# Robot training workcell station

**Who needs it, and why**
- Technical colleges and company training centres teach robot handling and assembly on real equipment.
- They want one station on wheels: a small six-axis robot that assembles a model air cylinder. Two people should be able to roll it in and set it up without lifting gear.

**Targets**
- 150 stations a year.
- Robot: 504 mm reach to the wrist centre, 2 kg payload including the gripper, ±0.05 mm repeatability.
- Waist and forearm each turn at least a full circle.
- At least 2 m/s at full reach when it sweeps round its base.
- Work surface at least 600 x 600 mm, 700 to 900 mm above the floor.
- Delivered with the robot mounted: at most 800 mm wide, 1.4 m high and 110 kg.

**Must fit**
- Modules that colleges already own, made for 8 mm T-slots at 50 mm pitch.
- Tools for flange ISO 9409-1-31.5-4-M5.
- Workpieces: bodies 40 mm across and 25 high, pistons of 16 and 20 mm, springs 9 x 20 mm, caps 40 x 10 mm.
- Supply: 230 V, 500 W; air at 6 bar.

**Safety and use**
- Indoors, used by beginners. ISO 10218-1 applies.
- Colleges buy the guard separately. Until it is connected, only manual running at up to 250 mm/s may be possible.
- A stop or a power cut must not drop the workpiece.

**Cost**
- Works cost of at most €15,000, with little money for tooling.

**Who makes it**
- A medium-sized maker of teaching equipment with its own machining, sheet metal, welding, coating, printing and electrical assembly. Foundries, moulders, extruders, platers and drive suppliers are within easy reach.

## Design

## What the robot has to carry

The worst static case is the arm stretched out level, with the 2 kg load centred 60 mm beyond the flange. I estimate the links, drives included, at 4.0 kg for the upper arm, 2.0 for the elbow, 1.9 for the forearm and 0.9 for the wrist.

- Shoulder: 9.81 × (4.0×0.115 + 2.0×0.23 + 1.9×0.38 + 0.9×0.51 + 2×0.634) = 33 N m.
- Inertia about the waist, from the same masses: about 1.5 kg m². At 300°/s (5.24 rad/s) that is ½ × 1.5 × 5.24², or about 20 J, which a hard stop must absorb.

Links of 230 mm and √(270² + 50²) = 274.6 mm give the 504 mm reach. With the arm at the rear left, the farthest pick place, that of the springs, is 441 mm from the waist axis.

## Choices that the limits settle

| Question | Taken | Alternative | Why it loses |
|---|---|---|---|
| Work surface | two hollow extrusions, 350 mm wide, 16 kg together | solid slotted plate, 700 x 700 x 32 mm, about 39 kg | the station goes from 95 to 118 kg; the limit is 110 |
| Arm in transit | folded backwards and locked | upright | 792 + 295 + 230 + 270 + 70 = 1,657 mm; the limit is 1,400 |
| Reducers | strain wave | planetary with 5 arcmin of play | 0.00145 rad × 574 mm = 0.8 mm at the flange |
| Shoulder and elbow motors | across the upper arm, with belts | on the joint's axis | they would end 161 mm from the arm's middle; the cover ends at 83 |
| Waist cables | through a hollow reducer | curved slot beside the reducer | a slot for a full turn would cut its plate in two |

## Six drives from two motors

Three 100 W and three 30 W motors serve all axes, which keeps the spares few. Belt ratio, reducer and an efficiency of 0.7 give the torque; for the shoulder, 0.32 × 1.5 × 120 × 0.7 = 40 N m.

| Axis | Needs, N m | Rated / peak, N m | Motor speed, rpm |
|---|---|---|---|
| J1 waist | full speed in 0.12 s at peak | 22 / 67 | 5,000 |
| J2 shoulder | 33 | 40 / 110 | 4,500 |
| J3 elbow | 14 | 22 / 37 | 5,000 |
| J4 roll | 2.9 | 5.0 / 15 | 5,625 |
| J5 pitch | 2.9 | 5.3 / 11 | 6,000 |
| J6 flange, load 60 mm off axis | 1.2 | 3.3 / 8.3 | 6,000 |

The motors are rated at 6,000 rpm, so J5 and J6 have no speed in hand, and J6 falls about 1% short while J5 turns at full speed. Every motor has a brake.

A crossed roller bearing in the reducer locates each pitch joint, and a ball bearing supports the other side. The journals opposite J2 and J3 have 0.2 mm of play all round. They are centred by swinging the joint and only then tightened; otherwise seats bored in two set-ups would load the reducer. At J2 the 110 N m peak passes eight M5 screws at 17 mm radius: 110 / 0.017 / 8 = 810 N each. Friction at 6 kN preload holds about 900 N, only a tenth more on an assumed coefficient of 0.15, so a slip test must confirm it; a 4 mm dowel backs it up.

## Stopping an axis that turns more than once

A fixed stop can't allow 480°. Under the waist's output a hardened pin pushes a loose slider along a pocket, against a rubber block at either end. The pin turns 180 − 19 = 161° before it touches the slider, and both then go 82° further: ±243°, just behind the ±240° software limit. A loose nylon ring does the same for J4, at 155 + 48 = ±203°.

## Cables that twist

Leads and air tubes run loose and greased through J1's 24 mm hollow and J4's 18 mm hollow, and fill 35% of each. Every link from base to forearm grips them once, so no twist reaches a plug. J1 twists them by up to 240° over about 370 mm, or 650°/m, and J4 by up to 200° over about 250 mm, or 800°/m. That is severe, so the harness counts as a wearing part. Worn through, it could put the motors' 320 V on a link whose earth wire has broken in the same bundle. A twisting test must set when it is replaced, well before a core fails, and the manual must have the links' earth measured every year.

## A trolley that is open at the front

Walls, shelf and partition are folded from 1.5 mm steel and welded. An open front lets the frame rack, so the rear rail is 160 mm deep. The castors carry 95 / 4 = 24 kg each on average. On an uneven floor two at opposite corners can carry nearly everything, about 48 kg each, and 1.5 × 110 / 2 = 83 kg at the weight limit with jolts at door sills. Castors for 50 kg would fall 33 kg short, so these are rated for 100 kg. Their 75 mm wheels put the shelf 25 mm higher than 50 mm ones would, and the walls are shorter by as much, so the work surface stays at 782 mm. The robot stands on an adapter plate with four M6 screws in the slots; the shoulder's peak torque alone pulls 110 / 0.15 / 2 = 370 N on each of two.

## Feeding and gripping

Bodies slide down a 32° channel into a nest. Springs and caps leave their stacks by air cylinders of 16 mm bore: 201 mm² × 0.6 MPa = 120 N. The gripper's valve has two stable positions, a check valve shuts its air in, and a spring holds on if that air leaks away.

## Making 150 a year

The cost aim decides the arm. A block for the upper arm would weigh 326 × 120 × 124 × 2.7×10⁻⁶ = 13.1 kg, most of it chips, while die casting needs dear tools. Sand casting needs only patterns and core boxes, and asks for 1° of draft, walls of about 5 mm and 2 mm of machining stock. Covers are printed for the same reason.

| Pieces | Material | Process |
|---|---|---|
| Base, shoulder, upper arm, elbow, forearm | aluminium A356 | sand cast, milled, painted |
| Base ring; wrist housing | aluminium 6061-T6 | turned and milled; milled |
| Arm covers, connector box, cap tower | PA12 | sintered, painted |
| Trolley, console, controller case | steel DC01; castor rails S235 | laser, deburred, folded, powder coated |
| Work surface, slides, masts | aluminium 6063-T6 | extruded, sawn, anodised |
| Nest, holder, magazine bases, pallet, jaws | aluminium 6061-T6 | milled, anodised |
| Pulleys, journals, mast foot | aluminium 6061-T6 | turned, pulley teeth milled, anodised |
| Tool flange, bevel shaft, stop slider | steel C45 | turned or milled, blackened |
| Pushers, cap head, tube plugs | acetal | milled or turned |
| Edge caps, hand slot trims | TPE | injection moulded |
| Magazine tubes | acrylic | sawn, the wide ones also slotted |

Motors, reducers, belts, bearings, bevel gears, castors, gripper, cylinders, valves, sensors and control units are bought.

## Building and looking after it

1. Weld and coat the trolley; add castors, console and work surface.
2. Build the waist drive on its ring and lower it into the base.
3. From the shoulder joint on, press the output dowels into the bare links, so that no press force passes a reducer's bearing. Then add link after link.
4. Fit motors and belts. Slots give 1.5 mm of tensioning either way.
5. Thread the harness, set each encoder's origin with a gauge pin, close the covers, which hide some of the pin holes, and fold and lock the arm.
6. Clamp the modules on, and slide in the controller.

The encoder batteries sit behind a hatch and are changed one at a time, with all leads on. On site, the two shipping plates come off and the gripper goes on.

## Check against the brief

The harness of the model below has no proven life. That holds up the release until the twisting test has set when it is replaced.

- **150 a year:** not shown; the hours for three stations a week must be worked out for each workshop. No piece needs a die-casting tool, but edge caps and trims need moulds, and the extrusions dies.
- **Six axes, 504 mm:** met.
- **2 kg:** met on static torque at every axis; the working cycle is to be tested.
- **±0.05 mm:** to be tested.
- **Full circle at waist and forearm:** met, 480° and 400°.
- **2 m/s:** met, 5.24 × 0.504 = 2.6 m/s.
- **Work surface:** met, 700 x 700 mm at 782 mm.
- **Width and height:** met, 2 × (312 + 66.4) = 757 mm at most, across two castors turned outward at an angle, and 1,260 mm folded.
- **110 kg:** met on an estimate of 95 kg, to be weighed.
- **Two people, no lifting gear:** to be tried at door sills; it rolls on four castors, and only light parts are handled on site: shipping plates, gripper, magazine tubes and pendant.
- **T-slots, tool flange, workpieces:** met for slots 8.2 mm wide, whose 50 mm pitch continues across the joint between the profiles, for the flange's four M5 on a 31.5 mm circle, and for bodies, caps and springs, on which the jaws close to 38 and 7 mm. Pistons aren't shown: the jaws hold them by rods of over 7 and up to 15 mm, and the buyer must still give the rods' diameter.
- **230 V and 6 bar:** met; the mains parts are made for 230 V or more, and the regulator for up to 10 bar. **500 W:** to be tested; the motors are rated at 390 W together, and brakes and processor take 24 × 3 = 72 W more, before losses. The motors seldom work together, but if the cycle draws over 500 W, its accelerations must be cut.
- **Manual running only without a guard:** provided by a two-channel guard socket that counts as open when empty, and by an enabling switch; speed limit and ISO 10218-1 to be tested.
- **Workpiece held on a stop:** to be tested.
- **€15,000:** not costed; that must be done before release, tooling included. Castings, printed covers, laser-cut sheet and two motor sizes serve it.

These weak spots stay open. The harness wears. J6 has no hard stop, only a software limit; the risk assessment must show whether it needs one. The folded elbow stands about 135 mm out behind the trolley and can strike people or door frames; it needs a padded guard, which isn't in the model yet. What I can't accept is a sheet edge left as cut, since even a short or covered one can cut a hand at assembly or service: all are deburred before folding and coating, which adds some handwork. The model draws this only on the long free edges.

design.py (build123d, millimetres) builds the pieces and their assembly, and ends with product, the parts list, where each made piece names the folder of its shop programs. Its other words: bodies: what moves as one, the first standing still; joins: how the copies of a body hold; joints: a tree, each at 0 in the pose drawn; couples: gears, screws, belts and cables; followers: pushed along until they touch; cables: drawn only; order: each copy with the way it comes from, and how far; show: about six seconds of the product at work; beside: lies by the product; yearly: how many are made in a year; spec: the ratings, loads, sizes and flows of such a product; drives: what moves each axis; tools: tool points with their payload. Part 1 of 6:

FILE: design.py
"""Robot training cell: a six-axis arm of 504 mm reach, folded for shipping, with its modules on a wheeled trolley."""

import math
from collections import defaultdict, namedtuple
from contextlib import contextmanager
from functools import cache

from build123d import *


X, Y, Z = Plane.YZ, Plane.XZ, Plane.XY  # a feature along X is drawn in (y, z), along Y in (x, z), along Z in (x, y)
ORIGIN = [(0, 0)]


def shifted(points, by):
    return [(x + by[0], y + by[1]) for x, y in points]


def ring_of(count, diameter, start=0, about=(0, 0)):
    turns = [math.radians(start + 360 * k / count) for k in range(count)]
    return [(about[0] + diameter / 2 * math.cos(t), about[1] + diameter / 2 * math.sin(t)) for t in turns]


def grid(us, vs):
    return [(u, v) for u in us for v in vs]


def both(size, about=0):
    return (about - size, about + size)


# ------------------------------------------------------------------ standard sizes
PITCH = {2.5: 0.45, 3: 0.5, 4: 0.7, 5: 0.8, 6: 1, 7: 0.75, 8: 1.25, 10: 1.5, 12: 1, 16: 1, 22: 1.5, 25: 1.5, 32: 1.5}
CLEAR = {2.5: 2.9, 3: 3.4, 4: 4.5, 5: 5.5, 6: 6.6, 8: 9}
COARSE = {3: 3.6}  # ISO 273 coarse, for screws that stand far apart in a sintered cover
CAP_HEAD = {2.5: (4.5, 2), 3: (5.5, 2.5), 4: (7, 3), 5: (8.5, 4), 6: (10, 5), 8: (13, 6)}  # ISO 4762: head, key
BUTTON_HEAD = {3: (5.7, 1.65, 2), 4: (7.6, 2.2, 2.5), 6: (10.5, 3.3, 4)}  # ISO 7380: head, height, key
FIT = 0.02  # a pin's reamed hole is so much under it where it is pressed in, and over it where it slides
DRAFT, STOCK, WALL = 1, 2, 5  # sand castings: degrees, machining stock, wall
SKIN = 2.5  # wall of the covers
SHEET = 1.5  # trolley, console and controller case, bent at one thickness
EDGE_BREAK = 0.3  # drawn on the long free edges of the large sheets; all other cut edges are deburred too, before coating
CLINCH_HOLE, STUD_HOLE = 4.2, 4  # self-clinching M3 nuts and M4 earth studs
LOCK_WASHER, LUG = (4.3, 8, 0.5), (0.8, 2, 14)  # a ring lug's thickness, and the radius and end of its barrel
EARTH_BAR, EARTH_BAR_EAR, EARTH_BAR_HOLES = (78, 8, 9), 4, grid(both(34), [0])  # one in the arm's base and one in the controller
EARTH_WAYS, EARTH_WAY_H = [5 * k - 27.5 for k in range(12)], 5  # each way clamps one wire

# ------------------------------------------------------------------ trolley and plate
HALF, TROLLEY_Z = 350, (90, 750)
WALL_EDGE, WALL_TOP, WALL_FLAT = 20, 25, 326
HAND_SLOT, HAND_AT = (120, 52), (-215, 698)
WALL_HOLES = grid([-335], both(4, 358) + both(4, 558))
SHELF_Z = 110
CASTOR_AT, CASTOR_WHEEL, CASTOR_TRAIL, CASTOR_TURN = grid(both(312), both(300)), 75, 26, (20, 80, 110, 60)
CASTOR_RAIL = (692, 50, 4)
FRONT_RAIL = 16
REAR_RAIL = 160  # deep, so that the trolley doesn't rack
PARTITION_Y, PARTITION_Z = -65, (340, 745)
BRUSH_AT, BRUSH = (15, 505), (120, 92)
BRUSH_SCREWS = grid(both(54, BRUSH_AT[0]), [BRUSH_AT[1]])
HANDLE, HANDLE_AT = (140, 10, 34), (182, 517)
HANDLE_SCREWS = grid(both(HANDLE[0] / 2, HANDLE_AT[0]), [HANDLE_AT[1]])
SUPPLY_AT, SUPPLY_PLUG, TROLLEY_EARTH = (-190, 560), (-22, 39), (-230, 645)  # 24 V unit, its plug's offset and length, and earth stud behind the partition
PLATE_T, SLOT_PITCH, PLATE_WALL = 32, 50, 3.6
TOP = TROLLEY_Z[1] + PLATE_T
SLOT_MOUTH, SLOT_LIP, SLOT_ROOM, SLOT_DEPTH = 8.2, 3.5, 15, 11  # 8 mm T-slot
PROFILE_SLOTS = [SLOT_PITCH * k for k in range(-3, 4)]
PLATE_SCREWS = grid(both(337), (-275, -25, 25, 275))
JOINER, JOINER_X, JOINER_HOLES = (122, 20, 4), (-283, 277), grid(both(48), [0])

# ------------------------------------------------------------------ console and controller
CONSOLE_AT, CONSOLE_LEAN, CONSOLE_H = (0, -353, 733), 13, 140
OPENING_HALF, CONSOLE_SHIM = HALF - WALL_EDGE, (3.2, 9, 1.5)  # shims, picked to suit, take up the console's play
CONSOLE_HALF = OPENING_HALF - CONSOLE_SHIM[2]
ANGLE, ANGLE_Z, ANGLE_SCREWS = (16, 22, 110), 665, grid([13.5], both(45))  # the console hangs on two welded angles
CONSOLE_SCREWS = [(SHEET - HALF + y, ANGLE_Z + z) for y, z in ANGLE_SCREWS]
SOCKETS = grid(both(315), [-21 - 19.5 * k for k in range(6)])
END_PANEL, END_PANEL_X, BLANK_PANEL = 80, 262, 111
BLANK_X = [BLANK_PANEL * (k - 1.5) for k in range(4)]
PANEL_SCREWS = [(0, -9), (0, 9 - CONSOLE_H)]
BUTTONS = {"Start button": (-17, -31), "Stop button": (17, -31), "Reset button": (-17, -63), "Key switch": (17, -63)}
STOP_AT = (0, -66)
CASE, CASE_AT, CASE_FOOT = (430, 425, 170), (-107, -225), 8
CASE_FEET = grid(both(180), (35, 390))
CASE_SCREWS, CASE_RETURN = grid((45, 380), (10, 155)), (55, 15)  # the end walls are folded back at the sides and on top
FRONT_SCREWS = grid((52, 203), (25, 85, 145))
FRONT_PANELS = {"Operator panel": (-98, 42, 18, 155), "Socket panel": (-206, -102, 18, 155), "Switch panel": (100, 160, 86, 160)}  # x0, x1, z0, z1
CASE_STOP, CASE_KEY, PENDANT_AT = (3, 117), (-67, 124), (-130, 62)
CASE_KEYS = {"Grey key": [(-66, 58), (-52, 58), (-10, 58)], "Green key": [(-38, 58), (4, 78)], "Red key": [(-24, 58), (4, 58)]}
AIR_FILTERS = [(88, 52), (152, 52)]
PANEL_UNITS = {"Operator panel": ("Display", (-54, 80)), "Socket panel": ("Port cover", (-154, 112)), "Switch panel": ("Main switch", (130, 124))}
CASE_UNITS = {"Servo amplifier": (95, 215), "Processor unit": (-115, 130), "Rectifier unit": (-115, 315)}
# No plug fits a socket of another circuit, and each live side is female
CASE_SOCKETS = {"Power": (60, 60), "Signal": (120, 60), "Cable connector": (-18, 60), "Mains inlet": (-165, 60), "Mains outlet": (-105, 60), "Interface socket": (-18, 105), "Guard socket": (-18, 25)}
CONNECTORS, SOCKET_IN, SOCKET_OUT, PLUG_Z = {"Power": (32, 36), "Signal": (25, 29)}, 8, 18, (-8, -48)  # round ones: thread and flange
COUPLERS, COUPLER_OUT, COUPLER_IN = {"Mains inlet": (27, 19), "Mains outlet": (28, 22), "Interface socket": (36, 12)}, 45, 16  # flanged ones: the body
PENDANT, PENDANT_LIES, PENDANT_GRIP, PENDANT_STOP = (292, 195, 90), (-105, 75), 40, (-45, 0)
PENDANT_PLUG_AT = (260, 230)
CHASSIS_EARTH, COVER_EARTH, SWITCH_EARTH, CASE_BAR_AT = (-202, 370), (-165, 370), (136, 140), (-135, 110)

# Bought boxes: length, width, height, and pitch and size of the two tapped holes underneath
UNITS = {"Servo amplifier": (190, 340, 135, 150, 4), "Processor unit": (160, 150, 110, 120, 4), "Rectifier unit": (160, 160, 120, 120, 4),
         "Power unit": (130, 90, 60, 100, 4), "Valve": (70, 16, 42, 40, 3), "Gripper valve": (70, 16, 42, 40, 3), "Fibre amplifier": (36, 12, 26, 22, 3), "Spring sensor": (36, 12, 44, 22, 3),
         "Main switch": (40, 60, 8, 28, 3), "Air filter": (58, 54, 8, 48, 3), "Display": (42, 14, 6, 32, 3), "Port cover": (64, 32, 6, 50, 3),
         "Mains inlet": (50, 22, 6, 40, 3), "Mains outlet": (50, 26, 6, 40, 3), "Interface socket": (58, 16, 6, 47, 3)}

# ------------------------------------------------------------------ arm: axes. Each link is drawn with x forward, y to its left, z along it
ADAPTER = (230, 180, 10)
ARM_AT = (-140, 165, TOP + ADAPTER[2])
ADAPTER_SCREWS = grid(both(103, ARM_AT[0]), (75, 225))
SHOULDER_Z, UPPER_ARM, ELBOW_OFFSET, FOREARM, WRIST = 295, 230, 50, 270, 70
POSE = (0, -116, 158, 0, 48, 0)  # the shipping pose
TRAVEL = ((-240, 240), (-120, 120), (0, 160), (-200, 200), (-120, 120), (-360, 360))  # the controller's limits; J1 to J5 have a stop a few degrees behind each. Only the gripper's loop of tubes crosses J6, outside
SPEED = (300, 150, 300, 450, 450, 720)

# ------------------------------------------------------------------ arm: drives
Motor = namedtuple("Motor", "side case brake encoder pilot shaft step reach circle screw ears ear_screw lead torque")  # the pulley stops on the shaft's step
BIG = Motor(38, 58, 24, 19, 30, 8, 5, 25, 45, 3, 25.5, 4, 4, 0.32)  # 100 W
SMALL = Motor(25, 40, 20, 14, 18, 6, 2.5, 14, 28, 3, 21, 3, 3, 0.095)  # 30 W
MOTOR_PLATE, FLAT, TENSION, PULLEY_RING = 2, 0.5, 1.5, (8.1, 14, 2)  # each motor shifts by TENSION either way; at J2 and J3 a ring sets the pulley in line
Reducer = namedtuple("Reducer", "body nose length flange circle screw count out out_circle out_screw out_count shaft step reach hollow")
REDUCERS = {2: Reducer(85, 68, 34, 10, 77, 4, 8, 54, 34, 5, 8, 8, 4, 19, 0), 3: Reducer(62, 48, 27, 10, 55, 3, 8, 38, 27, 4, 8, 8, 4, 19, 0),
            4: Reducer(55, 42, 25, 10, 49, 3, 6, 34, 28, 3, 6, 23, 11.5, 21, 18), 5: Reducer(46, 34, 22, 3, 40, 3, 4, 26, 18, 3, 6, 6, 4, 13.5, 0),
            6: Reducer(46, 34, 22, 3, 40, 3, 4, 26, 13, 3, 4, 6, 17.5, 30, 0)}
DOWELS = {1: (5, 12), 2: (4, 12), 3: (3, 8), 4: (3, 8), 5: (3, 8), 6: (3, 8)}  # one clocks each reducer's housing, and one its output
DOWEL_SPARE = 1  # beyond a dowel's end, where it slides in
OUT_PROUD, OUT_SEAT = 3, 2  # an output stands proud of its housing, and is centred in a recess
J1_HOUSING, J1_OUTPUT, J1_SHAFT, J1_HOLLOW, J1_Z = 92, 126, 30, 24, (116, 138, 160, 178)
J1_FIXING = ring_of(6, 77, 30)
J1_CIRCLE, J1_DOWEL_ANGLE = 116, 135
J1_BOLTS = ring_of(4, J1_CIRCLE, 15) + ring_of(4, J1_CIRCLE, -15)
LUG_BOLT = J1_BOLTS[4]
HOUSING_DOWEL = {1: (38.5, 0), **{n: (r.circle / 2, 0) for n, r in REDUCERS.items()}}
OUTPUT_DOWEL = {1: ring_of(1, J1_CIRCLE, J1_DOWEL_ANGLE)[0], **{n: (max(r.out_circle / 2, 8), 0) for n, r in REDUCERS.items()}}
ORIGIN_PIN = {1: 4, 2: 5, 3: 5, 4: 3, 5: 3, 6: 5}  # a gauge pin through two links sets each encoder's origin: J3 at 90 degrees, J4 at -90, the others at 0
REDUCTION = (50, 120, 100, 50, 80, 50)
BELT_PITCH, BELT_BACK, BELT_LINE = 3, 1.1, 0.38  # HTD 3M
Pulley = namedtuple("Pulley", "teeth bore face hub screw")
PULLEYS = {20: Pulley(20, 6, 5, 4.5, 2.5), 24: Pulley(24, 8, 8, 7, 3), 30: Pulley(30, REDUCERS[4].shaft, 5, 4.5, 2.5), 36: Pulley(36, 8, 8, 7, 3), 48: Pulley(48, J1_SHAFT, 8, 7, 3)}
BELTS = ((24, 48), (24, 36), (24, 24), (20, 30), (20, 20), (20, 20))  # teeth on the motor and on the axis
GROOVE, GROOVE_DEPTH = 2, 1.2
BEVEL_TEETH, BEVEL_FACE, BEVEL_BACK, BEVEL_SCREW = 20, 4.5, 20.5, 16  # module 1
BEARINGS = {"6807": (35, 39, 47, 7), "6804": (20, 23.8, 32, 7), "686": (6, 8.2, 13, 5)}  # bore, inner ring, outside, width

# ------------------------------------------------------------------ arm: base
FOOT, FOOT_T, FOOT_BOLTS, WASHER = 81, 15, grid(both(67.5), both(67.5)), (8.4, 16, 1.6)
DATUM, DATUM_FROM, DATUM_H, DATUM_PIN = FOOT - STOCK, 40, 16.5, (6, 24)  # two milled edges of the foot lie against three pins
DATUM_PINS = grid([DATUM + DATUM_PIN[0] / 2], both(52)) + [(-50, DATUM + DATUM_PIN[0] / 2)]
DRUM_R, BAND_R, BAND_Z, BASE_H, BASE_BORE = 87, 91, 112, 133, 150
BASE_OPENING = 72  # radius of the cored hole in the foot, 3.5 clear of the tensioned J1 motor
REAR_X, REAR_HALF, REAR_H = -98, 62, 126
REAR_SCREWS = grid(both(53), (22, 114))
RING_SCREWS = ring_of(8, 166)
RING_FLOOR, RING_DECK, RING_SEAT, RING_DOME, RING_TOP = 130, 142, 137, 76, 176
# J1 and J4 turn more than once round: the moving link takes a loose slider or ring along, to the end of its pocket
WAIST_POCKET, WAIST_SLIDER, WAIST_STOP_Z = (48.5, 62.5, 142, 4.2), (48.7, 62.3, 15, 2), (138.5, 153.5, 159.5)  # sectors; the pocket's floor and mouth, and the slider's top
WAIST_BUFFER = (49.5, 61.5, 22.5, 3.5)  # one in each end of the pocket; the 20 J of an overrun with the rated load squeeze it by two fifths, at 3 kN
DOG, DOG_AT, DOG_OUT = (8, 20), (-55.5, 0), 6  # a hardened pin under J1's output
J1_ORIGIN, J1_ORIGIN_Z = ring_of(1, 144, -25)[0], 165
J1_MOTOR, J1_MOTOR_Z = (-51, 0), 104
J1_POSTS, ARM_EARTH = grid([J1_MOTOR[0]], both(BIG.ears)), (-20, 65)
BASE_CLAMP_SCREW, BASE_BAR_AT = (0, -68.5), (52.5, 68)  # under the ring, and on the rear face
BOX_DEPTH, BOX_Z = 44, (12, REAR_H)
BOX_SOCKETS, BOX_AIR = {"Power": (25, 34), "Signal": (-22, 34)}, (-51, 68)
AIR_BLOCK, AIR_WAYS, AIR_EARS = (48, 12, 3, 9), (-18, -6, 6, 18), grid(both(29), [0])  # length, width, and how far body and collets stand out of the wall
AIR_SEAT, AIR_FLANGE = 8, 3  # its flange is screwed on inside the wall
BATTERY_BOARD, BATTERY_Z, BATTERY_HOLES, BATTERY_PLUG = (84, 66), 86, grid(both(37.5), both(28.5)), (0, -27)
CELL_ROWS = (22, 4.3, -13.4)  # three AA holders, each on two pegs
CELL_PEGS = [(s * 23.24, y - s * 6) for y in CELL_ROWS for s in both(1)]
BATTERY_POSTS, BATTERY_DEPTH, HATCH, HATCH_Z = shifted(BATTERY_HOLES, (0, BATTERY_Z)), 22, (62, 54), 90  # the cells face a hatch in the box's back
INSERT = (4, 4)  # hole and length of a heat-set M3 insert
VALVE_PLATE_SCREWS, GRIP_VALVE_AT = grid([-112], (46, 96)), (-147, 55)
CHECK_VALVE = (5, 4, 22)  # in the gripper valve's supply port: thread, its length, and height
WAIST_LOCK, WAIST_LOCK_X, WAIST_LUG = grid([-21.5], (149, 189)), 71, 197  # (y, z) of the shipping bolts

# ------------------------------------------------------------------ arm: shoulder and upper arm
TABLE_R, TABLE_Z, TABLE_BORE = 66, (J1_Z[3], 190), 40
TABLE_SLOT = (DOWELS[1][0] + 1, DOWELS[1][0] + FIT, DOWELS[1][1] / 2 + DOWEL_SPARE)  # length, width, depth; it runs radially, so that the bore centres and J1's dowel only clocks
HEAD_R, COLUMN_HALF, HUB_R, HUB_Y = 51, 35, 44, 41
COLUMN = [(0, SHOULDER_Z, HEAD_R), (-135, 215, -100), (-30, 187, 8), (35, 187, 8), (192, 212, -150)]  # circles that the outline wraps; negative: hollow
BUMPER_AT, BUMPER = (38.5, 248), (22, 16, 5)
REAR_BUFFER, REAR_BUFFER_AT, REAR_BUFFER_X = (25, 6, 6, 10), (0, 220), -33.5  # J2's backward stop
J2_ORIGIN = (-38, 0)
ARM_LOCK, ARM_LOCK_X = (18, 332), 42
CHEEK = [(0, 0, 53), (46, 162, -25), (0, UPPER_ARM, 43), (-22, 172, 45)]
CHEEK_IN, CHEEK_FLOOR, CHEEK_PAD, CHEEK_RIM, CHEEK_OUT = 43, 48, 50, 62, 83
WEB, WEB_WALL = [(6, 73, 10), (25, 81, 7), (10, 154, 7), (-44, 154, 7), (-36, 85, 15), (-24, 73, 10)], 4
CHEEK_SCREWS = [(0, -48), (23, 114), (11, 266), (-56, 105)]
CHEEK_LUG, CHEEK_LUG_Y = (-36, 264), 56  # J3's origin hole, and the outer face of its lug
ELBOW_BUFFER, ELBOW_BUFFERS = (16, 12, 5, 8), [(14, 177), (-10.5, 173.5)]  # J3's stops, inside the left cheek; these are tapped
J2_MOTOR, J3_MOTOR = (-9, 91), (-22, 133.5)
CAST_ROOM = 2.5  # the least room between a cored wall and a motor, slack or tensioned
ARM_AXES = {2: (0, 0), 3: (0, UPPER_ARM)}
MOTOR_EARS = [(x, m[1]) for m in (J2_MOTOR, J3_MOTOR) for x in both(BIG.ears, m[0])]
JOURNAL_FLANGE, JOURNAL_PILOT, JOURNAL_CIRCLE, JOURNAL_BORE, JOURNAL_T, BEARING_STEP = 63, 48, 56, 27, 4, 44
CLAMP_AT, CLAMP_SCREW, CLAMP_BORE, HARNESS_Y = (-4.5, 178), (12, 178), 21, -68  # each link grips the harness once, so that no twist reaches a plug
Clip = namedtuple("Clip", "at bore height")
CLIPS = {"shoulder": Clip((-8, 230), CLAMP_BORE, 30), "elbow": Clip((-37, 12), CLAMP_BORE, 44), "forearm": Clip((0, 94), 16, 31)}  # on the left wall, the back and the right cheek
FLOAT = 0.3  # the crossed roller bearing locates a joint, and the support bearing opposite floats
SETTING_PLAY = 0.2  # all round a journal or bearing cap: its bearing centres it on the reducer's axis before its screws are tightened
OUT_Y = {n: CHEEK_PAD + REDUCERS[n].flange - REDUCERS[n].length for n in (2, 3)}
OUT_WALL, SUPPORT_SEAT = 7, BEARINGS["6807"][2] - 0.02  # the seat is N7
LINK_EARTH = {"shoulder": (0, SHOULDER_Z), "upper arm": (-30, 185), "elbow": (-65, -2), "forearm": (-25, 150)}  # each link has its own earth screw

# ------------------------------------------------------------------ arm: elbow, forearm, wrist
ELBOW_R, ELBOW_TOP, ELBOW_FRONT, ELBOW_BACK, ELBOW_SEAM, ELBOW_SIDE = 40, -102, 72, -50, -32, -77
J4_AXIS, J4_OUT = (-ELBOW_OFFSET, 0), 75
J4_SEAT = J4_OUT - REDUCERS[4].length
J4_MOTOR, J4_MOTOR_Z, J4_BRACKET_SCREWS = (-84, -51), 22, grid((-66, -58), [12])
ROLL_STOP, ROLL_STOP_Z, ROLL_TAB = (24, 29.2), (66, 72.5, 76.5), (27.8, 33.2, 10, 2)  # floor, top of the ring, top of its tab
ROLL_SEAT, ROLL_POCKET, ROLL_GROOVE = 59, (25, 33.7, 58, 2.2), (27.3, 33.7, 165, 2.2)  # in the elbow, and in the forearm's back
J3_ORIGIN, J4_ORIGIN, J5_ORIGIN = (UPPER_ARM - CHEEK_LUG[1], CHEEK_LUG[0]), 44, 30
ELBOW_CAP_SCREWS, ELBOW_CAP_DEPTH = grid((-93, -33), [4]), 15
ELBOW_EARS, ELBOW_EAR_X = grid([-26], (-41, 61)), -100
ELBOW_FLOOR, ELBOW_SPARE_HOLES = ELBOW_BACK + 10, [(-13, 60), (27, 60), (27, 67)]
FORE_BACK, FORE_TOP, FORE_R, FORE_SIDE, FORK, FORE_OUT, FORE_WALL = 73, -51, 40, 36, 31, 55, 82
FORK_ROOT = [(0, 228), (60, 192)]
WRIST_BUFFER, WRIST_BUFFER_AT = (10, 6, 4, 6), 30.5  # J5's stops, so far down each slope of the fork's root
FORE_SCREWS = [(-32, 241), (32, 241), (-42, 88), (32, 88)]
FORE_POCKET, FORE_POCKET_X, FORE_PLUG = (-23, 23, 84, 130), -30, 35
FORE_MARKS, FORE_MARK_X = grid(both((FORK + FORE_SIDE) / 2), [209]), -40
FORE_MOTORS = {5: (0, 180), 6: (0, 150)}
HAND_HOLES = {1: (10, 33, 167, 195), -1: (10, 33, 135, 163)}  # to the motors' plugs, on the left and on the right
HARNESS_HOLES = {1: (-22, 24, FORE_WALL + STOCK + 0.5, 122), -1: (-22, 24, 106, 122)}
CABLE_BUSH = (REDUCERS[4].hollow, 21)
FORE_AIR = (-2, 95)
SENSOR, SENSOR_Z = (36, 12, 15), 107
SENSOR_SCREWS = grid([0], both(12, SENSOR_Z))
WRIST_HALF, WRIST_SIDE, WRIST_DISC, WRIST_DISC_Y, SNOUT_Z = 30, 23, 36, -20, (37, 59)
WRIST_FLAT, WRIST_FLAT_Z = FORK - 3, 55  # disc and snout stay 3 from the fork's cored faces
GREASE_SCREW = (-10, 4)
J5_OUT, J6_OUT = REDUCERS[5].length - REDUCERS[5].flange - FORE_SIDE, 60
J6_SEAT = J6_OUT - REDUCERS[6].length
CARRIER_FLANGE, CARRIER_CIRCLE, CARRIER_END, WRIST_BEARING_Y = 40, 32, 37, 28
BEVEL_ROOM, J5_WALL = 25, 3
CAP_PILOT, CAP_FLANGE, CAP_CIRCLE, CAP_T = 41, 53, 47, 3
FORE_BELT_Y = 48  # outer end of the pulleys' teeth
END_RING_SCREWS = ring_of(4, 53, 45)
LID, LID_AT = (30, 20, 1.5), (0, 24)
LID_SCREWS = grid(both(11), both(6, LID_AT[1]))
FLANGE_D, FLANGE_RECESS, FLANGE_PIN, FLANGE_BOLTS, FLANGE_DOWEL = 40, 20, 5, ring_of(4, 31.5, 45), (-15.75, 0)  # ISO 9409-1-31.5-4-M5: rim h8, recess and pin hole H7
FLANGE_T, RECESS_DEPTH, FLANGE_NECK, FLANGE_HEADS = 8, 6, 25, -7.8  # its own screws' heads lie under the recess's floor
LOCK_T, LOCK_AWAY, LOCK_BOLT = 3, 560, (5, 10)

# ------------------------------------------------------------------ gripper and magazine tubes, which are shipped on the shelf
GRIPPER_AT, ADAPTER_D, ADAPTER_H, GRIPPER, JAW_STROKE = (150, 75), 43, 30, (40, 24, 56), 5
SKIRT, ADAPTER_FLOOR, GRIPPER_FOOT, FOOT_HEADS, TOOL_DOWEL = 4, 5, 8, 4.5, (5, 10)  # the foot is the upper part of the adapter's height
GRIPPER_SCREWS, GRIPPER_PINS, GRIPPER_PIN, FOOT_SCREWS = grid(both(8), [0]), grid([0], both(8)), (3, 16), grid([0], both(16.5))
GRIPPER_PORTS = grid([0], (ADAPTER_H + 12, ADAPTER_H + 30))
FINGER, JAW_BACK, JAW_T, JAW_SCREWS = (2, 12, 14), 20, 16, grid([0], both(4))  # a finger's inner and outer face, and its width
JAW_PLAY = 0.1  # each side of the finger, in the jaw's groove
JAW_Z, JAW_SEAT, JAW_OUT = ADAPTER_H + GRIPPER[2] + JAW_T / 2 + 0.5, -35, 24
WORK_D, JAW_RESERVE = 40, 1  # the model cylinder's body, and the stroke that a jaw has left when it grips
TUBE, TUBES_AT, SPRING_TUBE, TOWER, TOWER_AT = (45, 2, 190), [(245, 10), (295, -20)], (16, 3, 200), (50, 124), (285, 90)
TUBE_PLUG, TOWER_SEAT = (40.7, 22, 16), (50.6, 20)  # diameter, height, and where its screw bears; width and depth
TOWER_COLLAR, GRIPPER_CAP = (55, 36), 18

# ------------------------------------------------------------------ modules
POST, MODULE_T = (16, 15), 4
DECK = TOP + POST[1] + MODULE_T
HANDLING, HANDLING_POSTS = (-325, -90, -240, 42), [(-305, -225), (-105, -225), (-245, 25), (-105, 25)]
ASSEMBLY, ASSEMBLY_POSTS = (-70, 300, -290, 42), grid((-55, 285), (-275, 25))
HOLDER, HOLDER_AT, HOLDER_SEATS, HOLDER_SCREWS = (50, 105, 38), (-147, -163), [(0, -27), (0, 18)], grid([0], both(35))
HOLDER_PINS = [((11, -27), HOLDER[2] - 10), ((17, 44), HOLDER[2])]  # anti-twist pin and cap pin, with the face that each stands on
NEST, NEST_FLOOR, NEST_TOP, NEST_SEAT, NEST_MOUTH = (68, 119, 50), -9, 1, 92, 47  # mouth, end and width; all measured along and across the feed slide, from its clamp screw
NEST_SCREWS, NEST_FIBRE, HOLDER_FIBRE = grid([66], both(15)), (0, -4), (HOLDER_SEATS[1][1], HOLDER[2] - 5)
FIBRE_HEAD = (4, 4.5, 12)  # thread, its length, and the length outside; its hexagon seats before its tip reaches the workpiece
TUBE_HOLDERS, TUBE_HOLDER, TUBE_HOLDER_SCREWS = [(-280, -185), (-280, -127)], (32, -30, 58, 56, 40), grid([48], both(16))  # back, nose, toe, width, height
BRACKET_T = 3  # tube holders and shield
SLIDE, SLIDE_WALL, SLIDE_PIVOT, MAST, MAST_BORE = (50, 20), 2.5, 11, 40, 6.8
FEED_MAST, FEED_MAST_H, FEED_SLIDE, FEED_Z, FEED_SLOPE = (-295, 20), 100, 135, DECK + 84, 32
OUT_MAST, OUT_MAST_H, OUT_SLIDE, OUT_Z, OUT_SLOPE, OUT_OVERHANG = (250, 125), 232, 200, TOP + 152, 25, 75
FEED_AT = (FEED_MAST[0], FEED_MAST[1] - MAST / 2 - SLIDE[0] / 2)
MAST_FOOT, MAST_FOOT_SCREWS = (88, 12), grid(both(32), [0])
SLIDE_END_SCREW = (OUT_OVERHANG - 5, 0)
CYLINDER, CYLINDER_STROKE, CYLINDER_SCREWS, ROD_OUT = (26, 100), 60, grid(both(8), [-19]), 13
ROD_THREAD = (6, 12)
Magazine = namedtuple("Magazine", "at start stop front end width height channel screws")
SPRINGS = Magazine((78, -247), -72, -90, -21, 100, 50, 47, 16, grid([40], both(17)))  # x is measured from the stack; the channel ends at stop, and the head begins at front
CAPS = Magazine((100, -45), -85, -80, -29, 115, 64, 55, 41, grid([44], both(26)))
CHANNEL_DEPTH, PICK_DEPTH, PUSHER_PLAY, HEAD_SEAT = 12.5, 2, 0.25, 12
CAP_BLADE = 7  # for caps of 40 x 10: the pusher's blade is lower than one, and the way out under the head higher
SPRING_HEAD = [(SPRINGS.front, 0), (100, 0), (100, 5), (62, 75), (22, 75), (22, 88), (SPRINGS.front, 88)]
SPRING_BORE, SPRING_EXIT = SPRING_TUBE[0] - 2 * SPRING_TUBE[1], 8.5  # for springs of 9 x 20, one at a time
WINDOW, WINDOW_EYE = (64, 18, 14), 26
CAP_HEAD_X, CAP_HEAD_H = (CAPS.front, 58), 44
MAGAZINE_FEET = grid((-35, 70), [0])
PALLET, PALLET_AT, PALLET_SCREWS = (60, 100, 50), (-38, -205), grid([0], both(30))
PISTON_SEATS = {16.5: grid([-15], (-36, -12, 12, 36)), 20.5: grid([14], (-36, -12, 12, 36))}
SHIELD, SHIELD_AT, SHIELD_SCREWS = (85, 104, 26), (185, -140), grid(both(28), [16])
SHIELD_HOLES = [(-20, 87), (18, 73)]
SPARE_HOLES, SPARE_SLOTS = grid((-20, 245, 262), [-271]), [(-2, 30, -241), (225, 259, -147), (240, 286, -168)]  # in the assembly plate; x0, x1, y
HANDLING_UNITS = {"Fibre amplifier": [(-175, 22), (-140, -70)]}
ASSEMBLY_UNITS = {"Valve": [(230, -190), (255, -95)], "Spring sensor": [(25, -281)]}
TERMINAL, TERMINAL_HOLES, TERMINAL_LIFT, TERMINAL_PLUG = (76, 46), grid(both(33.5), both(18.5)), 10, (0, 11)
TERMINAL_WAYS, VALVE_PORTS, VALVE_COLLET = [(10 * k - 25, -13) for k in range(6)], (-20, -4, 12), 8
TERMINALS_AT = [(-272, -74), (125, -185)]
REGULATOR_AT, REGULATOR_Z, REGULATOR_BACK, REGULATOR_FOOT = (285, 275), 95, 20, grid(both(28), [0])
REGULATOR_SCREWS, REGULATOR_T = grid(both(11), [REGULATOR_Z]), 4
START_VALVE, DISTRIBUTOR_AT, DISTRIBUTOR = (REGULATOR_BACK + 9, REGULATOR_Z - 62), (314, 175), (24, 16, 6)  # its outlet's x and z; side, height and collars
DUMP_VALVE_AT, DUMP_VALVE, DUMP_VALVE_SCREW = (314, 225), (16, 36, 42), (-17, 0)
INTERFACE_AT, INTERFACE, INTERFACE_FOOT = (110, 225), (110, 60, 45), grid(both(66), [0])
STRAP, STRAPS_AT = (26, 11, 16, 1.5), [(335, 25), (135, 125)]  # the room under a cable strap, its width and thickness


# ================================================================== sketches
def flat_face(edges):
    face = Face(Wire(edges))
    return face if face.normal_at().Z > 0 else Face(Wire([e.reversed() for e in reversed(edges)]))


def outline(*corners):
    """A polygon; a third number rounds that corner."""
    points, ends, edges = [Vector(c[0], c[1]) for c in corners], [], []
    for i, (p, corner) in enumerate(zip(points, corners)):
        a, b = (points[i - 1] - p).normalized(), (points[(i + 1) % len(points)] - p).normalized()
        r, half = corner[2] if len(corner) > 2 else 0, math.radians(a.get_angle(b)) / 2
        ends.append((p + a * (r / math.tan(half)), p + (a + b).normalized() * (r / math.sin(half) - r), p + b * (r / math.tan(half))) if r else (p,))
    for this, following in zip(ends, ends[1:] + ends[:1]):
        if len(this) == 3:
            edges.append(Edge.make_three_point_arc(*this))
        if (following[0] - this[-1]).length > 1e-6:
            edges.append(Edge.make_line(this[-1], following[0]))
    return flat_face(edges)


def box(u0, u1, v0, v1, r=0):
    return outline((u0, v0, r), (u1, v0, r), (u1, v1, r), (u0, v1, r))


def rect(width, height, r=0, at=(0, 0)):
    return box(*both(width / 2, at[0]), *both(height / 2, at[1]), r)


def discs(points, diameter):
    return [Face(Wire.make_circle(diameter / 2, Plane(origin=(*p, 0)))) for p in points]


def hexagon(across):
    return outline(*ring_of(6, across / math.cos(math.pi / 6)))


def sector(inner, outer, half, r, about=(0, 0)):
    """Part of a ring, half degrees to either side of -u, with rounded corners."""
    (a, b, c), (d, e, f) = [[ring_of(1, 2 * radius, 180 + k * half, about)[0] for k in (-1, 0, 1)] for radius in (outer, inner)]
    face = flat_face([Edge.make_three_point_arc(a, b, c), Edge.make_line(c, f), Edge.make_three_point_arc(f, e, d), Edge.make_line(d, a)])
    return face.fillet_2d(r, face.vertices())


def wrap(circles, grow=0):
    """The outline that runs counter-clockwise round circles (u, v, radius); a negative radius is a hollow."""
    circles, normals, edges = [(Vector(u, v), r + grow) for u, v, r in circles], [], []
    for (p, r), (q, s) in zip(circles, circles[1:] + circles[:1]):
        normals.append(math.atan2((q - p).Y, (q - p).X) - math.acos((r - s) / (q - p).length))
    on = lambda circle, angle: circle[0] + Vector(math.cos(angle), math.sin(angle)) * circle[1]
    for i, circle in enumerate(circles):
        sweep = (normals[i] - normals[i - 1]) % math.tau - math.tau * (circle[1] < 0)
        edges.append(Edge.make_three_point_arc(*(on(circle, normals[i - 1] + sweep * k / 2) for k in range(3))))
        edges.append(Edge.make_line(on(circle, normals[i]), on(circles[(i + 1) % len(circles)], normals[i])))
    return flat_face(edges)


def folded(path, t, r=None):
    """The section of a bent sheet: path is one face, and the metal lies to its left."""
    r, points = r or t, [Vector(*p) for p in path]
    ways = [(b - a).normalized() for a, b in zip(points, points[1:])]
    near, far = [], []
    for i, p in enumerate(points):
        a, b = ways[max(i - 1, 0)], ways[min(i, len(ways) - 1)]
        q, left = p + Vector(-(a + b).Y, (a + b).X) * (t / (1 + a.dot(b))), a.cross(b).Z
        near.append((p.X, p.Y, 0 if abs(left) < 1e-9 else r + t * (left > 0)))
        far.append((q.X, q.Y, 0 if abs(left) < 1e-9 else r + t * (left < 0)))
    return outline(*near, *reversed(far))


def t_slot(at, way):
    """Corners of a T-slot whose mouth is at a point of an edge that runs along way, with the metal to the left."""
    half = [(SLOT_MOUTH / 2, 0, 0.5), (SLOT_MOUTH / 2, SLOT_LIP, 0.5), (SLOT_ROOM / 2, SLOT_LIP, 0.5), (SLOT_ROOM / 2, 7, 0.5), (SLOT_MOUTH / 2, SLOT_DEPTH, 0.5)]
    return [(at[0] + s * way[0] - d * way[1], at[1] + s * way[1] + d * way[0], r) for s, d, r in [(-s, d, r) for s, d, r in half] + half[::-1]]


# ================================================================== features, used inside BuildPart
def normal(axis):
    return Vector(0, 1, 0) if axis is Y else axis.z_dir


def point(axis, uv, w):
    return axis.from_local_coords(tuple(uv)) + normal(axis) * w


def facing(axis, uv, w, way=1, spin=0):
    """The place at (u, v, w) whose z runs along the axis, or against it."""
    return Plane(point(axis, uv, w), x_dir=axis.x_dir, z_dir=normal(axis) * way).location * Rot(0, 0, spin)


def pad(sketch, axis, start, end, draft=0, mode=Mode.ADD):
    """Extrudes from start to end along the axis, narrowing by the draft."""
    way = normal(axis) * math.copysign(1, end - start)
    faces = [Pos(normal(axis) * start) * (axis * f) for f in (sketch if isinstance(sketch, list) else sketch.faces())]
    extrude([f if f.normal_at().dot(way) > 0 else -f for f in faces], abs(end - start), taper=draft, mode=mode)


def cut(sketch, axis, start, end, draft=0):
    pad(sketch, axis, start, end, draft, Mode.SUBTRACT)


def drill(points, axis, start, end, diameter):
    cut(discs(points, diameter), axis, start, end)


def turn(profile, axis=Z, at=(0, 0), mode=Mode.ADD):
    """Revolves corners (radius, place along the axis)."""
    section = Plane(point(axis, at, 0), x_dir=axis.x_dir, z_dir=axis.x_dir.cross(normal(axis))) * outline(*profile)
    revolve(section, Axis(point(axis, at, 0), normal(axis)), mode=mode)


def blind(points, axis, start, end, diameter, core, run_out):
    depth = abs(end - start)
    floor = depth + run_out
    section = outline((0, 0), (diameter / 2, 0), (diameter / 2, depth), (core / 2, depth), (core / 2, floor), (0, floor + core / 2 * math.tan(math.radians(20))))
    hole = Solid.revolve(Plane.XZ * section, 360, Axis.Z)
    add([facing(axis, p, start, math.copysign(1, end - start)) * hole for p in points], mode=Mode.SUBTRACT)


def tap(points, axis, start, end, size):
    """Blind tapped holes, with the tap drill's run-out beyond the thread."""
    blind(points, axis, start, end, size, round(size - PITCH[size] + 0.001, 1 if size > 3 else 2), 2 * PITCH[size])


def ream(points, axis, start, end, diameter):
    """Blind reamed holes, with the drill's run-out beyond the fit."""
    blind(points, axis, start, end, diameter, round(diameter - 0.2, 1), 1)


def seat(at, axis, start, end, diameter, lead=0.5):
    """A bored seat with a lead-in."""
    way, r = math.copysign(1, end - start), diameter / 2
    turn([(0, start), (r + lead, start), (r, start + way * lead), (r, end), (0, end)], axis, at, Mode.SUBTRACT)


def parted(sketch, y0, y1, mode=Mode.ADD):
    """A cast form that narrows both ways from the parting at y = 0."""
    with BuildPart() as form:
        pad(sketch, Y, 0, y0, DRAFT)
        pad(sketch, Y, 0, y1, DRAFT)
    add(form.part, mode=mode)


def rim(shape, axis, w):
    """The outer edges of the faces that lie across the axis at w."""
    flat = [f for f in shape.faces().filter_by(GeomType.PLANE) if abs(f.normal_at().dot(normal(axis))) > 0.9999 and abs(f.center().dot(normal(axis)) - w) < 1e-3]
    return [e for f in flat for e in f.outer_wire().edges()]


def cut_faces(shape, way):
    """The long cut edges of a folded sheet that look that way."""
    flat = [f for f in shape.faces().filter_by(GeomType.PLANE) if f.normal_at().dot(Vector(way)) > 0.9999]
    return [f for f in flat if f.outer_wire().length > 200 and f.area < f.outer_wire().length * SHEET / 2]


def break_edges(part, *ways):
    chamfer({e for way in ways for f in cut_faces(part, way) for e in f.edges() if e.length > SHEET + 0.1}, EDGE_BREAK)


def blended(sketch, axis, start, end, radius, draft=0, ends=2):
    """A pad whose far end, or both ends, have rounded edges."""
    with BuildPart() as form:
        pad(sketch, axis, start, end, draft)
        fillet(rim(form, axis, end) + (rim(form, axis, start) if ends == 2 else []), radius)
    return form.part


# ================================================================== arm: base
@cache
def base_pattern():
    foot_top = lambda y: FOOT_T + (FOOT_BOLTS[-1][1] - WASHER[1] / 2 - y) * math.tan(math.radians(DRAFT))
    with BuildPart() as form:
        turn([(0, -4), (DRUM_R, -4), (DRUM_R, BAND_Z - 4, 3), (BAND_R, BAND_Z, 2), (BAND_R, BASE_H + 4), (0, BASE_H + 4)])
        for s in both(1):
            cut(outline((s * FOOT, -5), (s * 95, -5), (s * 95, BAND_Z + 6), (s * FOOT, BAND_Z - 8)), X, -95, 95)
        with BuildPart() as foot:
            pad(outline((-FOOT, -4), (FOOT, -4), (FOOT, foot_top(FOOT)), (0, foot_top(0)), (-FOOT, foot_top(FOOT))), X, -FOOT - 2, FOOT + 2)
            pad(outline((FOOT, -FOOT, 8), (FOOT + 1.5, 0), (FOOT, FOOT, 8), (-FOOT, FOOT, 8), (-FOOT - 1.5, 0), (-FOOT, -FOOT, 8)), Z, -5, 20, mode=Mode.INTERSECT)
        parted(box(REAR_X - STOCK - 1, -30, -5, REAR_H, 4), -REAR_HALF + 4, REAR_HALF - 4)
        parted(box(-120, 120, -STOCK - 1.5, BASE_H + STOCK + 1.5), -95, 95, Mode.INTERSECT)
    return form.part


@cache
def base_core():
    with BuildPart() as core:
        turn([(0, -25), (BASE_OPENING, -25), (BASE_OPENING, 6, 3), (DRUM_R - WALL, 12, 4), (DRUM_R - WALL, BAND_Z - 6, 4), (BASE_BORE / 2 - STOCK, BAND_Z + 4, 3), (BASE_BORE / 2 - STOCK, BASE_H + 25), (0, BASE_H + 25)])
        pad(box(-100, 100, -FOOT + WALL, FOOT - WALL), Z, -30, BASE_H + 30, mode=Mode.INTERSECT)
        add(blended(box(-47, 47, 14, BAND_Z, 8), X, REAR_X - 25, -50, 3, ends=1))
    return core.part


BASE_BAR_SCREWS = [(BASE_BAR_AT[0], BASE_BAR_AT[1] + u) for u, _ in EARTH_BAR_HOLES]
DATUM_NOTCHES = [box(DATUM, 100, DATUM_FROM, 100, 7), box(DATUM, 100, -100, -DATUM_FROM, 7), box(-100, -DATUM_FROM, DATUM, 100, 7)]


@cache
def make_base():
    with BuildPart() as part:
        add(base_pattern())
        add(base_core(), mode=Mode.SUBTRACT)
        pad(box(REAR_X, 100, -100, 100), Z, 0, BASE_H, mode=Mode.INTERSECT)
        seat((0, 0), Z, BASE_H, BAND_Z - 8, BASE_BORE)
        tap(RING_SCREWS, Z, BASE_H, BASE_H - 10, 5)
        drill(FOOT_BOLTS, Z, 0, FOOT_T + 1, CLEAR[8])
        cut(DATUM_NOTCHES, Z, 0, DATUM_H)
        tap(REAR_SCREWS + BASE_BAR_SCREWS, X, REAR_X, REAR_X + 8, 4)
    return part.part


RING = [(28, RING_FLOOR), (BASE_BORE / 2 - 0.6, RING_FLOOR), (BASE_BORE / 2 - 0.08, RING_FLOOR + 0.5), (BASE_BORE / 2 - 0.08, BASE_H), (BAND_R, BASE_H), (BAND_R, RING_DECK, 1.5),
        (RING_DOME, RING_DECK, 1), (RING_DOME, 165, 5), (68, 169, 2), (68, RING_TOP, 1), (J1_OUTPUT / 2 + 1.5, RING_TOP), (J1_OUTPUT / 2 + 1.5, WAIST_STOP_Z[1]),
        (J1_HOUSING / 2 + 0.5, WAIST_STOP_Z[1]), (J1_HOUSING / 2, WAIST_STOP_Z[1] - 0.5), (J1_HOUSING / 2, J1_Z[1]), (28, J1_Z[1])]


@cache
def make_base_ring():
    with BuildPart() as part:
        turn(RING)
        drill(RING_SCREWS, Z, RING_DECK, BASE_H, CLEAR[5])
        drill(RING_SCREWS, Z, RING_DECK, RING_SEAT, 9.5)
        drill(J1_FIXING, Z, RING_FLOOR, J1_Z[1], CLEAR[5])
        tap(J1_POSTS + [ARM_EARTH], Z, RING_FLOOR, RING_FLOOR + 11, 4)
        tap([BASE_CLAMP_SCREW], Z, RING_FLOOR, RING_FLOOR + 7, 3)
        cut(Rot(0, 0, 180) * sector(*WAIST_POCKET), Z, *WAIST_STOP_Z[:2])
        drill([HOUSING_DOWEL[1]], Z, RING_FLOOR, J1_Z[1], DOWELS[1][0] + FIT)
        drill([J1_ORIGIN], Z, RING_TOP, J1_ORIGIN_Z, 6)
        ream([J1_ORIGIN], Z, J1_ORIGIN_Z, J1_ORIGIN_Z - 6, ORIGIN_PIN[1] + FIT)
        cut(box(-60, WAIST_LOCK[0][0] + 12, RING_DECK + 0.5, RING_TOP + 5, 4.5), X, WAIST_LOCK_X, BAND_R)  # seat of the shipping plate
        tap(WAIST_LOCK[:1], X, WAIST_LOCK_X, WAIST_LOCK_X - 8.5, LOCK_BOLT[0])
    return part.part


@cache
def make_waist_stop_slider():
    """Runs greased in the ring's pocket, under J1's output; the dog pushes its upper part."""
    with BuildPart() as part:
        pad(sector(*WAIST_SLIDER), Z, WAIST_STOP_Z[0], WAIST_STOP_Z[2])
    return part.part


@cache
def make_waist_buffer():
    """90 Shore A; the dog passes over it."""
    with BuildPart() as part:
        pad(sector(*WAIST_BUFFER), Z, *WAIST_STOP_Z[:2])
    return part.part


def air_block_seat(place, wall):
    """place is on the wall's outer face, with x along the row of ports."""
    face = Plane(place)
    pad(rect(2 * AIR_EARS[1][0] + 8, AIR_BLOCK[1] + 4, 8), face, 1 - wall, -AIR_SEAT)
    cut(rect(AIR_BLOCK[0] + 0.6, AIR_BLOCK[1] + 0.6, 3.3), face, 0, -AIR_SEAT)
    drill(AIR_EARS, face, -AIR_SEAT, -1, 2.2)


AIR_BLOCKS = {"base": facing(X, BOX_AIR, REAR_X - BOX_DEPTH, -1, -90), "forearm": facing(Y, FORE_AIR, FORE_OUT)}


@cache
def make_connector_box():
    back, middle = REAR_X - BOX_DEPTH, sum(BOX_Z) / 2
    with BuildPart() as part:
        add(blended(box(-REAR_HALF, REAR_HALF, *BOX_Z, 6), X, REAR_X, back, 4, ends=1))
        cut(box(-REAR_HALF + 3, REAR_HALF - 3, BOX_Z[0] + 3, BOX_Z[1] - 3, 3), X, REAR_X, back + 3)
        pad([rect(13, 15, 3, (math.copysign(54, y), z + math.copysign(2, z - middle))) for y, z in REAR_SCREWS], X, REAR_X, back + 2)
        drill(REAR_SCREWS, X, REAR_X, back, CLEAR[4])
        drill(REAR_SCREWS, X, REAR_X - 6, back, 8)
        pad(discs(BATTERY_POSTS, 8), X, back + 2, back + BATTERY_DEPTH)
        drill(BATTERY_POSTS, X, back + BATTERY_DEPTH, back + BATTERY_DEPTH - 9, 2.2)
        drill(BATTERY_POSTS, X, back, back + INSERT[1] + 2, INSERT[0])
        cut(rect(*HATCH, 2, (0, HATCH_Z)), X, back, back + 3)
        for kind, at in BOX_SOCKETS.items():
            drill([at], X, back, back + 3, CONNECTORS[kind][0] + 0.5)
        air_block_seat(AIR_BLOCKS["base"], 3)
        pad(discs(VALVE_PLATE_SCREWS, 8), Y, REAR_HALF - 1, REAR_HALF - 9)
        drill(VALVE_PLATE_SCREWS, Y, REAR_HALF, REAR_HALF - 9, 2.2)
    return part.part


@cache
def make_battery_cover():
    """The cells are changed through this hatch, with every lead left on."""
    back = REAR_X - BOX_DEPTH
    with BuildPart() as part:
        add(blended(rect(BATTERY_BOARD[0], BATTERY_BOARD[1] - 1, 4, (0, BATTERY_Z)), X, back, back - SKIN, 0.8, ends=1))
        pad(rect(HATCH[0] - 0.8, HATCH[1] - 0.8, 2, (0, HATCH_Z)), X, back, back + 1)
        drill(BATTERY_POSTS, X, back, back - SKIN, CLEAR[3])
    return part.part

@cache
def make_valve_plate():
    with BuildPart() as part:
        pad(box(REAR_X - 58, REAR_X - 4, 16, REAR_H - 4, 3), Y, REAR_HALF, REAR_HALF + 2)
        drill(VALVE_PLATE_SCREWS + grid([GRIP_VALVE_AT[0]], both(UNITS["Valve"][3] / 2, GRIP_VALVE_AT[1])), Y, REAR_HALF, REAR_HALF + 2, CLEAR[3])
    return part.part


@cache
def make_battery_board():
    with BuildPart() as part:
        pad(rect(*BATTERY_BOARD, 2), Z, 0, 1.6)
        drill(BATTERY_HOLES, Z, 0, 1.6, 3.2)
        drill(CELL_PEGS, Z, 0, 1.6, 2.64)
    return part.part


# ================================================================== arm: shoulder
def output_holes(n, at=(0, 0)):
    r = REDUCERS[n]
    return ring_of(r.out_count, r.out_circle, 180 / r.out_count, at)


def output_seat(n, at):
    """On the left of a link: room for the reducer's nose, the recess that centres its output, the holes for its screws, and that of the pressed dowel."""
    r = REDUCERS[n]
    drill([at], Y, HUB_Y + 5, OUT_Y[n] + OUT_SEAT, r.nose + 3)
    seat(at, Y, OUT_Y[n] + OUT_SEAT, OUT_Y[n], r.out)
    drill(output_holes(n, at), Y, OUT_Y[n], OUT_Y[n] - OUT_WALL, CLEAR[r.out_screw])
    drill(shifted([OUTPUT_DOWEL[n]], at), Y, OUT_Y[n], OUT_Y[n] - OUT_WALL, DOWELS[n][0] - FIT)
    drill([at], Y, -HUB_Y, OUT_Y[n] - OUT_WALL, r.out_circle + 9.5)
    drill([at], Y, -HUB_Y, 0, BEARING_STEP)
    seat(at, Y, -HUB_Y, BEARINGS["6807"][3] - HUB_Y, SUPPORT_SEAT)


def output_pocket(n, at):
    cut(discs([at], REDUCERS[n].out + 3 * STOCK), Y, HUB_Y + STOCK, OUT_Y[n] + OUT_SEAT + STOCK, 10)


def table_slot():
    length, width, _ = TABLE_SLOT
    return Rot(0, 0, J1_DOWEL_ANGLE) * rect(length, width, width / 2, (J1_CIRCLE / 2, 0))


@cache
def shoulder_pattern():
    axis = (0, SHOULDER_Z)
    with BuildPart() as form:
        for s in both(1):
            add(blended(wrap(COLUMN), Y, 0, s * COLUMN_HALF, 4, DRAFT, 1))
        pad(discs([axis], 2 * HUB_R), Y, COLUMN_HALF - 1, HUB_Y + STOCK, 3)
        pad(discs([axis], 2 * HUB_R), Y, 1 - COLUMN_HALF, -HUB_Y - STOCK, 3)
        with BuildPart():
            pad(discs(ORIGIN, 2 * TABLE_R), Z, TABLE_Z[0] - 4, TABLE_Z[1] + 3)
            parted(box(-70, 70, 160, TABLE_Z[1] + 1.5), -70, 70, Mode.INTERSECT)
        pad(outline((28, 184), (41, 184), (41, 239, 2), (27.3, 239), (27.3, 264), (21, 264), (21, 230)), Y, 25, HUB_Y, 2)  # lug under the bumper, and rib behind it
        pad(discs([BUMPER_AT], 14), Y, 25, COLUMN_HALF)
        parted(box(50, WAIST_LOCK_X + STOCK, TABLE_Z[0] - 4, WAIST_LUG + 1, 2), -36, 4)  # lug of the waist's shipping plate
        parted(box(18, ARM_LOCK_X + STOCK, ARM_LOCK[1] - 20, ARM_LOCK[1] + 6, 4), -3, 27)
        parted(box(-90, 90, TABLE_Z[0] - STOCK - 1, 360), -70, 70, Mode.INTERSECT)
        output_pocket(2, axis)
    return form.part


@cache
def shoulder_core():
    axis = (0, SHOULDER_Z)
    with BuildPart() as core:
        add(blended(wrap([COLUMN[0], (-134, 225, -100), (-21, 203, 13), (28, 203, 13), (192, 228, -150)], -WALL - 1), Y, WALL - COLUMN_HALF, COLUMN_HALF - WALL, 4))
        cut(box(-60, 60, SHOULDER_Z - HUB_R - 2, 360), Y, COLUMN_HALF, OUT_Y[2] - OUT_WALL - STOCK, 12)
        cut(discs([ARM_LOCK], 14), X, 45, 22)
        cut(discs([BUMPER_AT], 12), Y, COLUMN_HALF, COLUMN_HALF - 12)
        cut(discs([REAR_BUFFER_AT], 14), X, -45, REAR_BUFFER_X + REAR_BUFFER[3])
        pad(discs([axis], BEARING_STEP - 2 * STOCK), Y, 0, -HUB_Y - 25)
        pad(discs(ORIGIN, TABLE_BORE - 2 * STOCK), Z, TABLE_Z[0] - 25, 205)
    return core.part


@cache
def make_shoulder():
    with BuildPart() as part:
        add(shoulder_pattern())
        add(shoulder_core(), mode=Mode.SUBTRACT)
        cut(rect(200, 200), Z, TABLE_Z[0], TABLE_Z[0] - 10)
        for s in both(1):
            drill([(0, SHOULDER_Z)], Y, s * HUB_Y, s * (HUB_Y + 5), 2 * HUB_R + 2)
        output_seat(2, (0, SHOULDER_Z))
        seat((0, 0), Z, TABLE_Z[0], 198, TABLE_BORE)
        drill(J1_BOLTS, Z, TABLE_Z[0], 199, CLEAR[5])
        for p in J1_BOLTS:
            drill([p], Z, WAIST_LUG if p == LUG_BOLT else TABLE_Z[1], 199, 9.5)
        cut(table_slot(), Z, TABLE_Z[0], TABLE_Z[0] + TABLE_SLOT[2])
        drill([OUTPUT_DOWEL[1]], Z, TABLE_Z[0], 199, CLEAR[4])  # sight hole over the dowel
        drill([J1_ORIGIN], Z, TABLE_Z[0], WAIST_LUG + 2, ORIGIN_PIN[1] + FIT)
        ream(shifted([J2_ORIGIN], (0, SHOULDER_Z)), Y, -HUB_Y, 7 - HUB_Y, ORIGIN_PIN[2] + FIT)
        drill([LINK_EARTH["shoulder"]], Y, OUT_Y[2], OUT_Y[2] - OUT_WALL, 4)
        tap([BUMPER_AT], Y, COLUMN_HALF, COLUMN_HALF - 7, 4)
        drill([CLIPS["shoulder"].at], Y, COLUMN_HALF, COLUMN_HALF - WALL, CLEAR[3])
        drill([REAR_BUFFER_AT], X, REAR_BUFFER_X, -45, REAR_BUFFER[0] + 1)
        drill([REAR_BUFFER_AT], X, REAR_BUFFER_X, REAR_BUFFER_X + REAR_BUFFER[3], REAR_BUFFER[2])
        cut(box(-40, 10, 170, 200), X, WAIST_LOCK_X, WAIST_LOCK_X + 5)
        tap(WAIST_LOCK[1:], X, WAIST_LOCK_X, WAIST_LOCK_X - 8.5, LOCK_BOLT[0])
        cut(box(-40, 40, ARM_LOCK[1] - 10, ARM_LOCK[1] + 10), X, ARM_LOCK_X, ARM_LOCK_X + 5)
        tap([ARM_LOCK], X, ARM_LOCK_X, ARM_LOCK_X - 8.5, LOCK_BOLT[0])
    return part.part


@cache
def make_bumper():
    """Meets the upper arm's web just past the software limit."""
    with BuildPart() as part:
        pad(rect(*BUMPER[:2], 3), Z, 0, BUMPER[2])
        drill(ORIGIN, Z, 0, BUMPER[2], CLEAR[4])
    return part.part


# ================================================================== arm: upper arm
@cache
def upper_arm_pattern():
    with BuildPart() as form:
        parted(wrap(CHEEK, 1), -CHEEK_RIM - STOCK, CHEEK_RIM + STOCK)
        pad(wrap([(*CHEEK_LUG, 7), (-24, 250, 11)]), Y, 0, CHEEK_LUG_Y, DRAFT)
        for s in both(1):
            add(blended(wrap(CHEEK, -4.2), Y, s * (CHEEK_RIM + STOCK), s * CHEEK_FLOOR, 2, 2, 1), mode=Mode.SUBTRACT)
            pad(discs(CHEEK_SCREWS, 9.4), Y, s * (CHEEK_FLOOR - 2), s * (CHEEK_RIM + STOCK), 1.5)
            pad(discs([(26.5, 115)], 8), Y, s * (CHEEK_FLOOR - 2), s * (CHEEK_RIM + STOCK), 1.5)  # ties the front boss to the rim
            for n, at in ARM_AXES.items():
                pad(discs([at], REDUCERS[n].body - 1 if s > 0 else JOURNAL_FLANGE - 1), Y, s * (CHEEK_FLOOR - 1), s * (CHEEK_PAD + STOCK), 3)
        pad([rect(10, 16, 3, p) for p in MOTOR_EARS], Y, CHEEK_FLOOR - 1, CHEEK_PAD + STOCK, 3)
    return form.part


@cache
def upper_arm_cores():
    """The gap between the cheeks with the four bores, and the motors' tunnel through the web."""
    with BuildPart() as gap:
        pad(box(-85, 75, -72, 295, 20), Y, -CHEEK_IN, CHEEK_IN)
        cut(wrap(WEB), Y, -CHEEK_IN, CHEEK_IN)
        fillet([e for f in gap.faces().filter_by(Axis.Y) for w in f.inner_wires() for e in w.edges()], 2)
        for n, at in ARM_AXES.items():
            pad(discs([at], REDUCERS[n].nose - 2 * STOCK), Y, 0, CHEEK_PAD + STOCK)
            pad(discs([at], JOURNAL_PILOT - 2 * STOCK), Y, 0, -CHEEK_PAD - STOCK)
    with BuildPart() as tunnel:
        add(blended(wrap(WEB, -WEB_WALL), Y, -CHEEK_RIM - 15, CHEEK_IN, 2, ends=1))
        for m in (J2_MOTOR, J3_MOTOR):
            pad(rect(BIG.side + 2 * CAST_ROOM, BIG.side + 2 * (CAST_ROOM + TENSION), 4, m), Y, CHEEK_IN - 2, CHEEK_RIM + 15)
        cut(discs(CHEEK_SCREWS, 10), Y, -CHEEK_IN, -CHEEK_RIM - 15)
        cut(discs(MOTOR_EARS[2:3], 7.8), Y, CHEEK_IN, CHEEK_IN - 7)
    return gap.part, tunnel.part
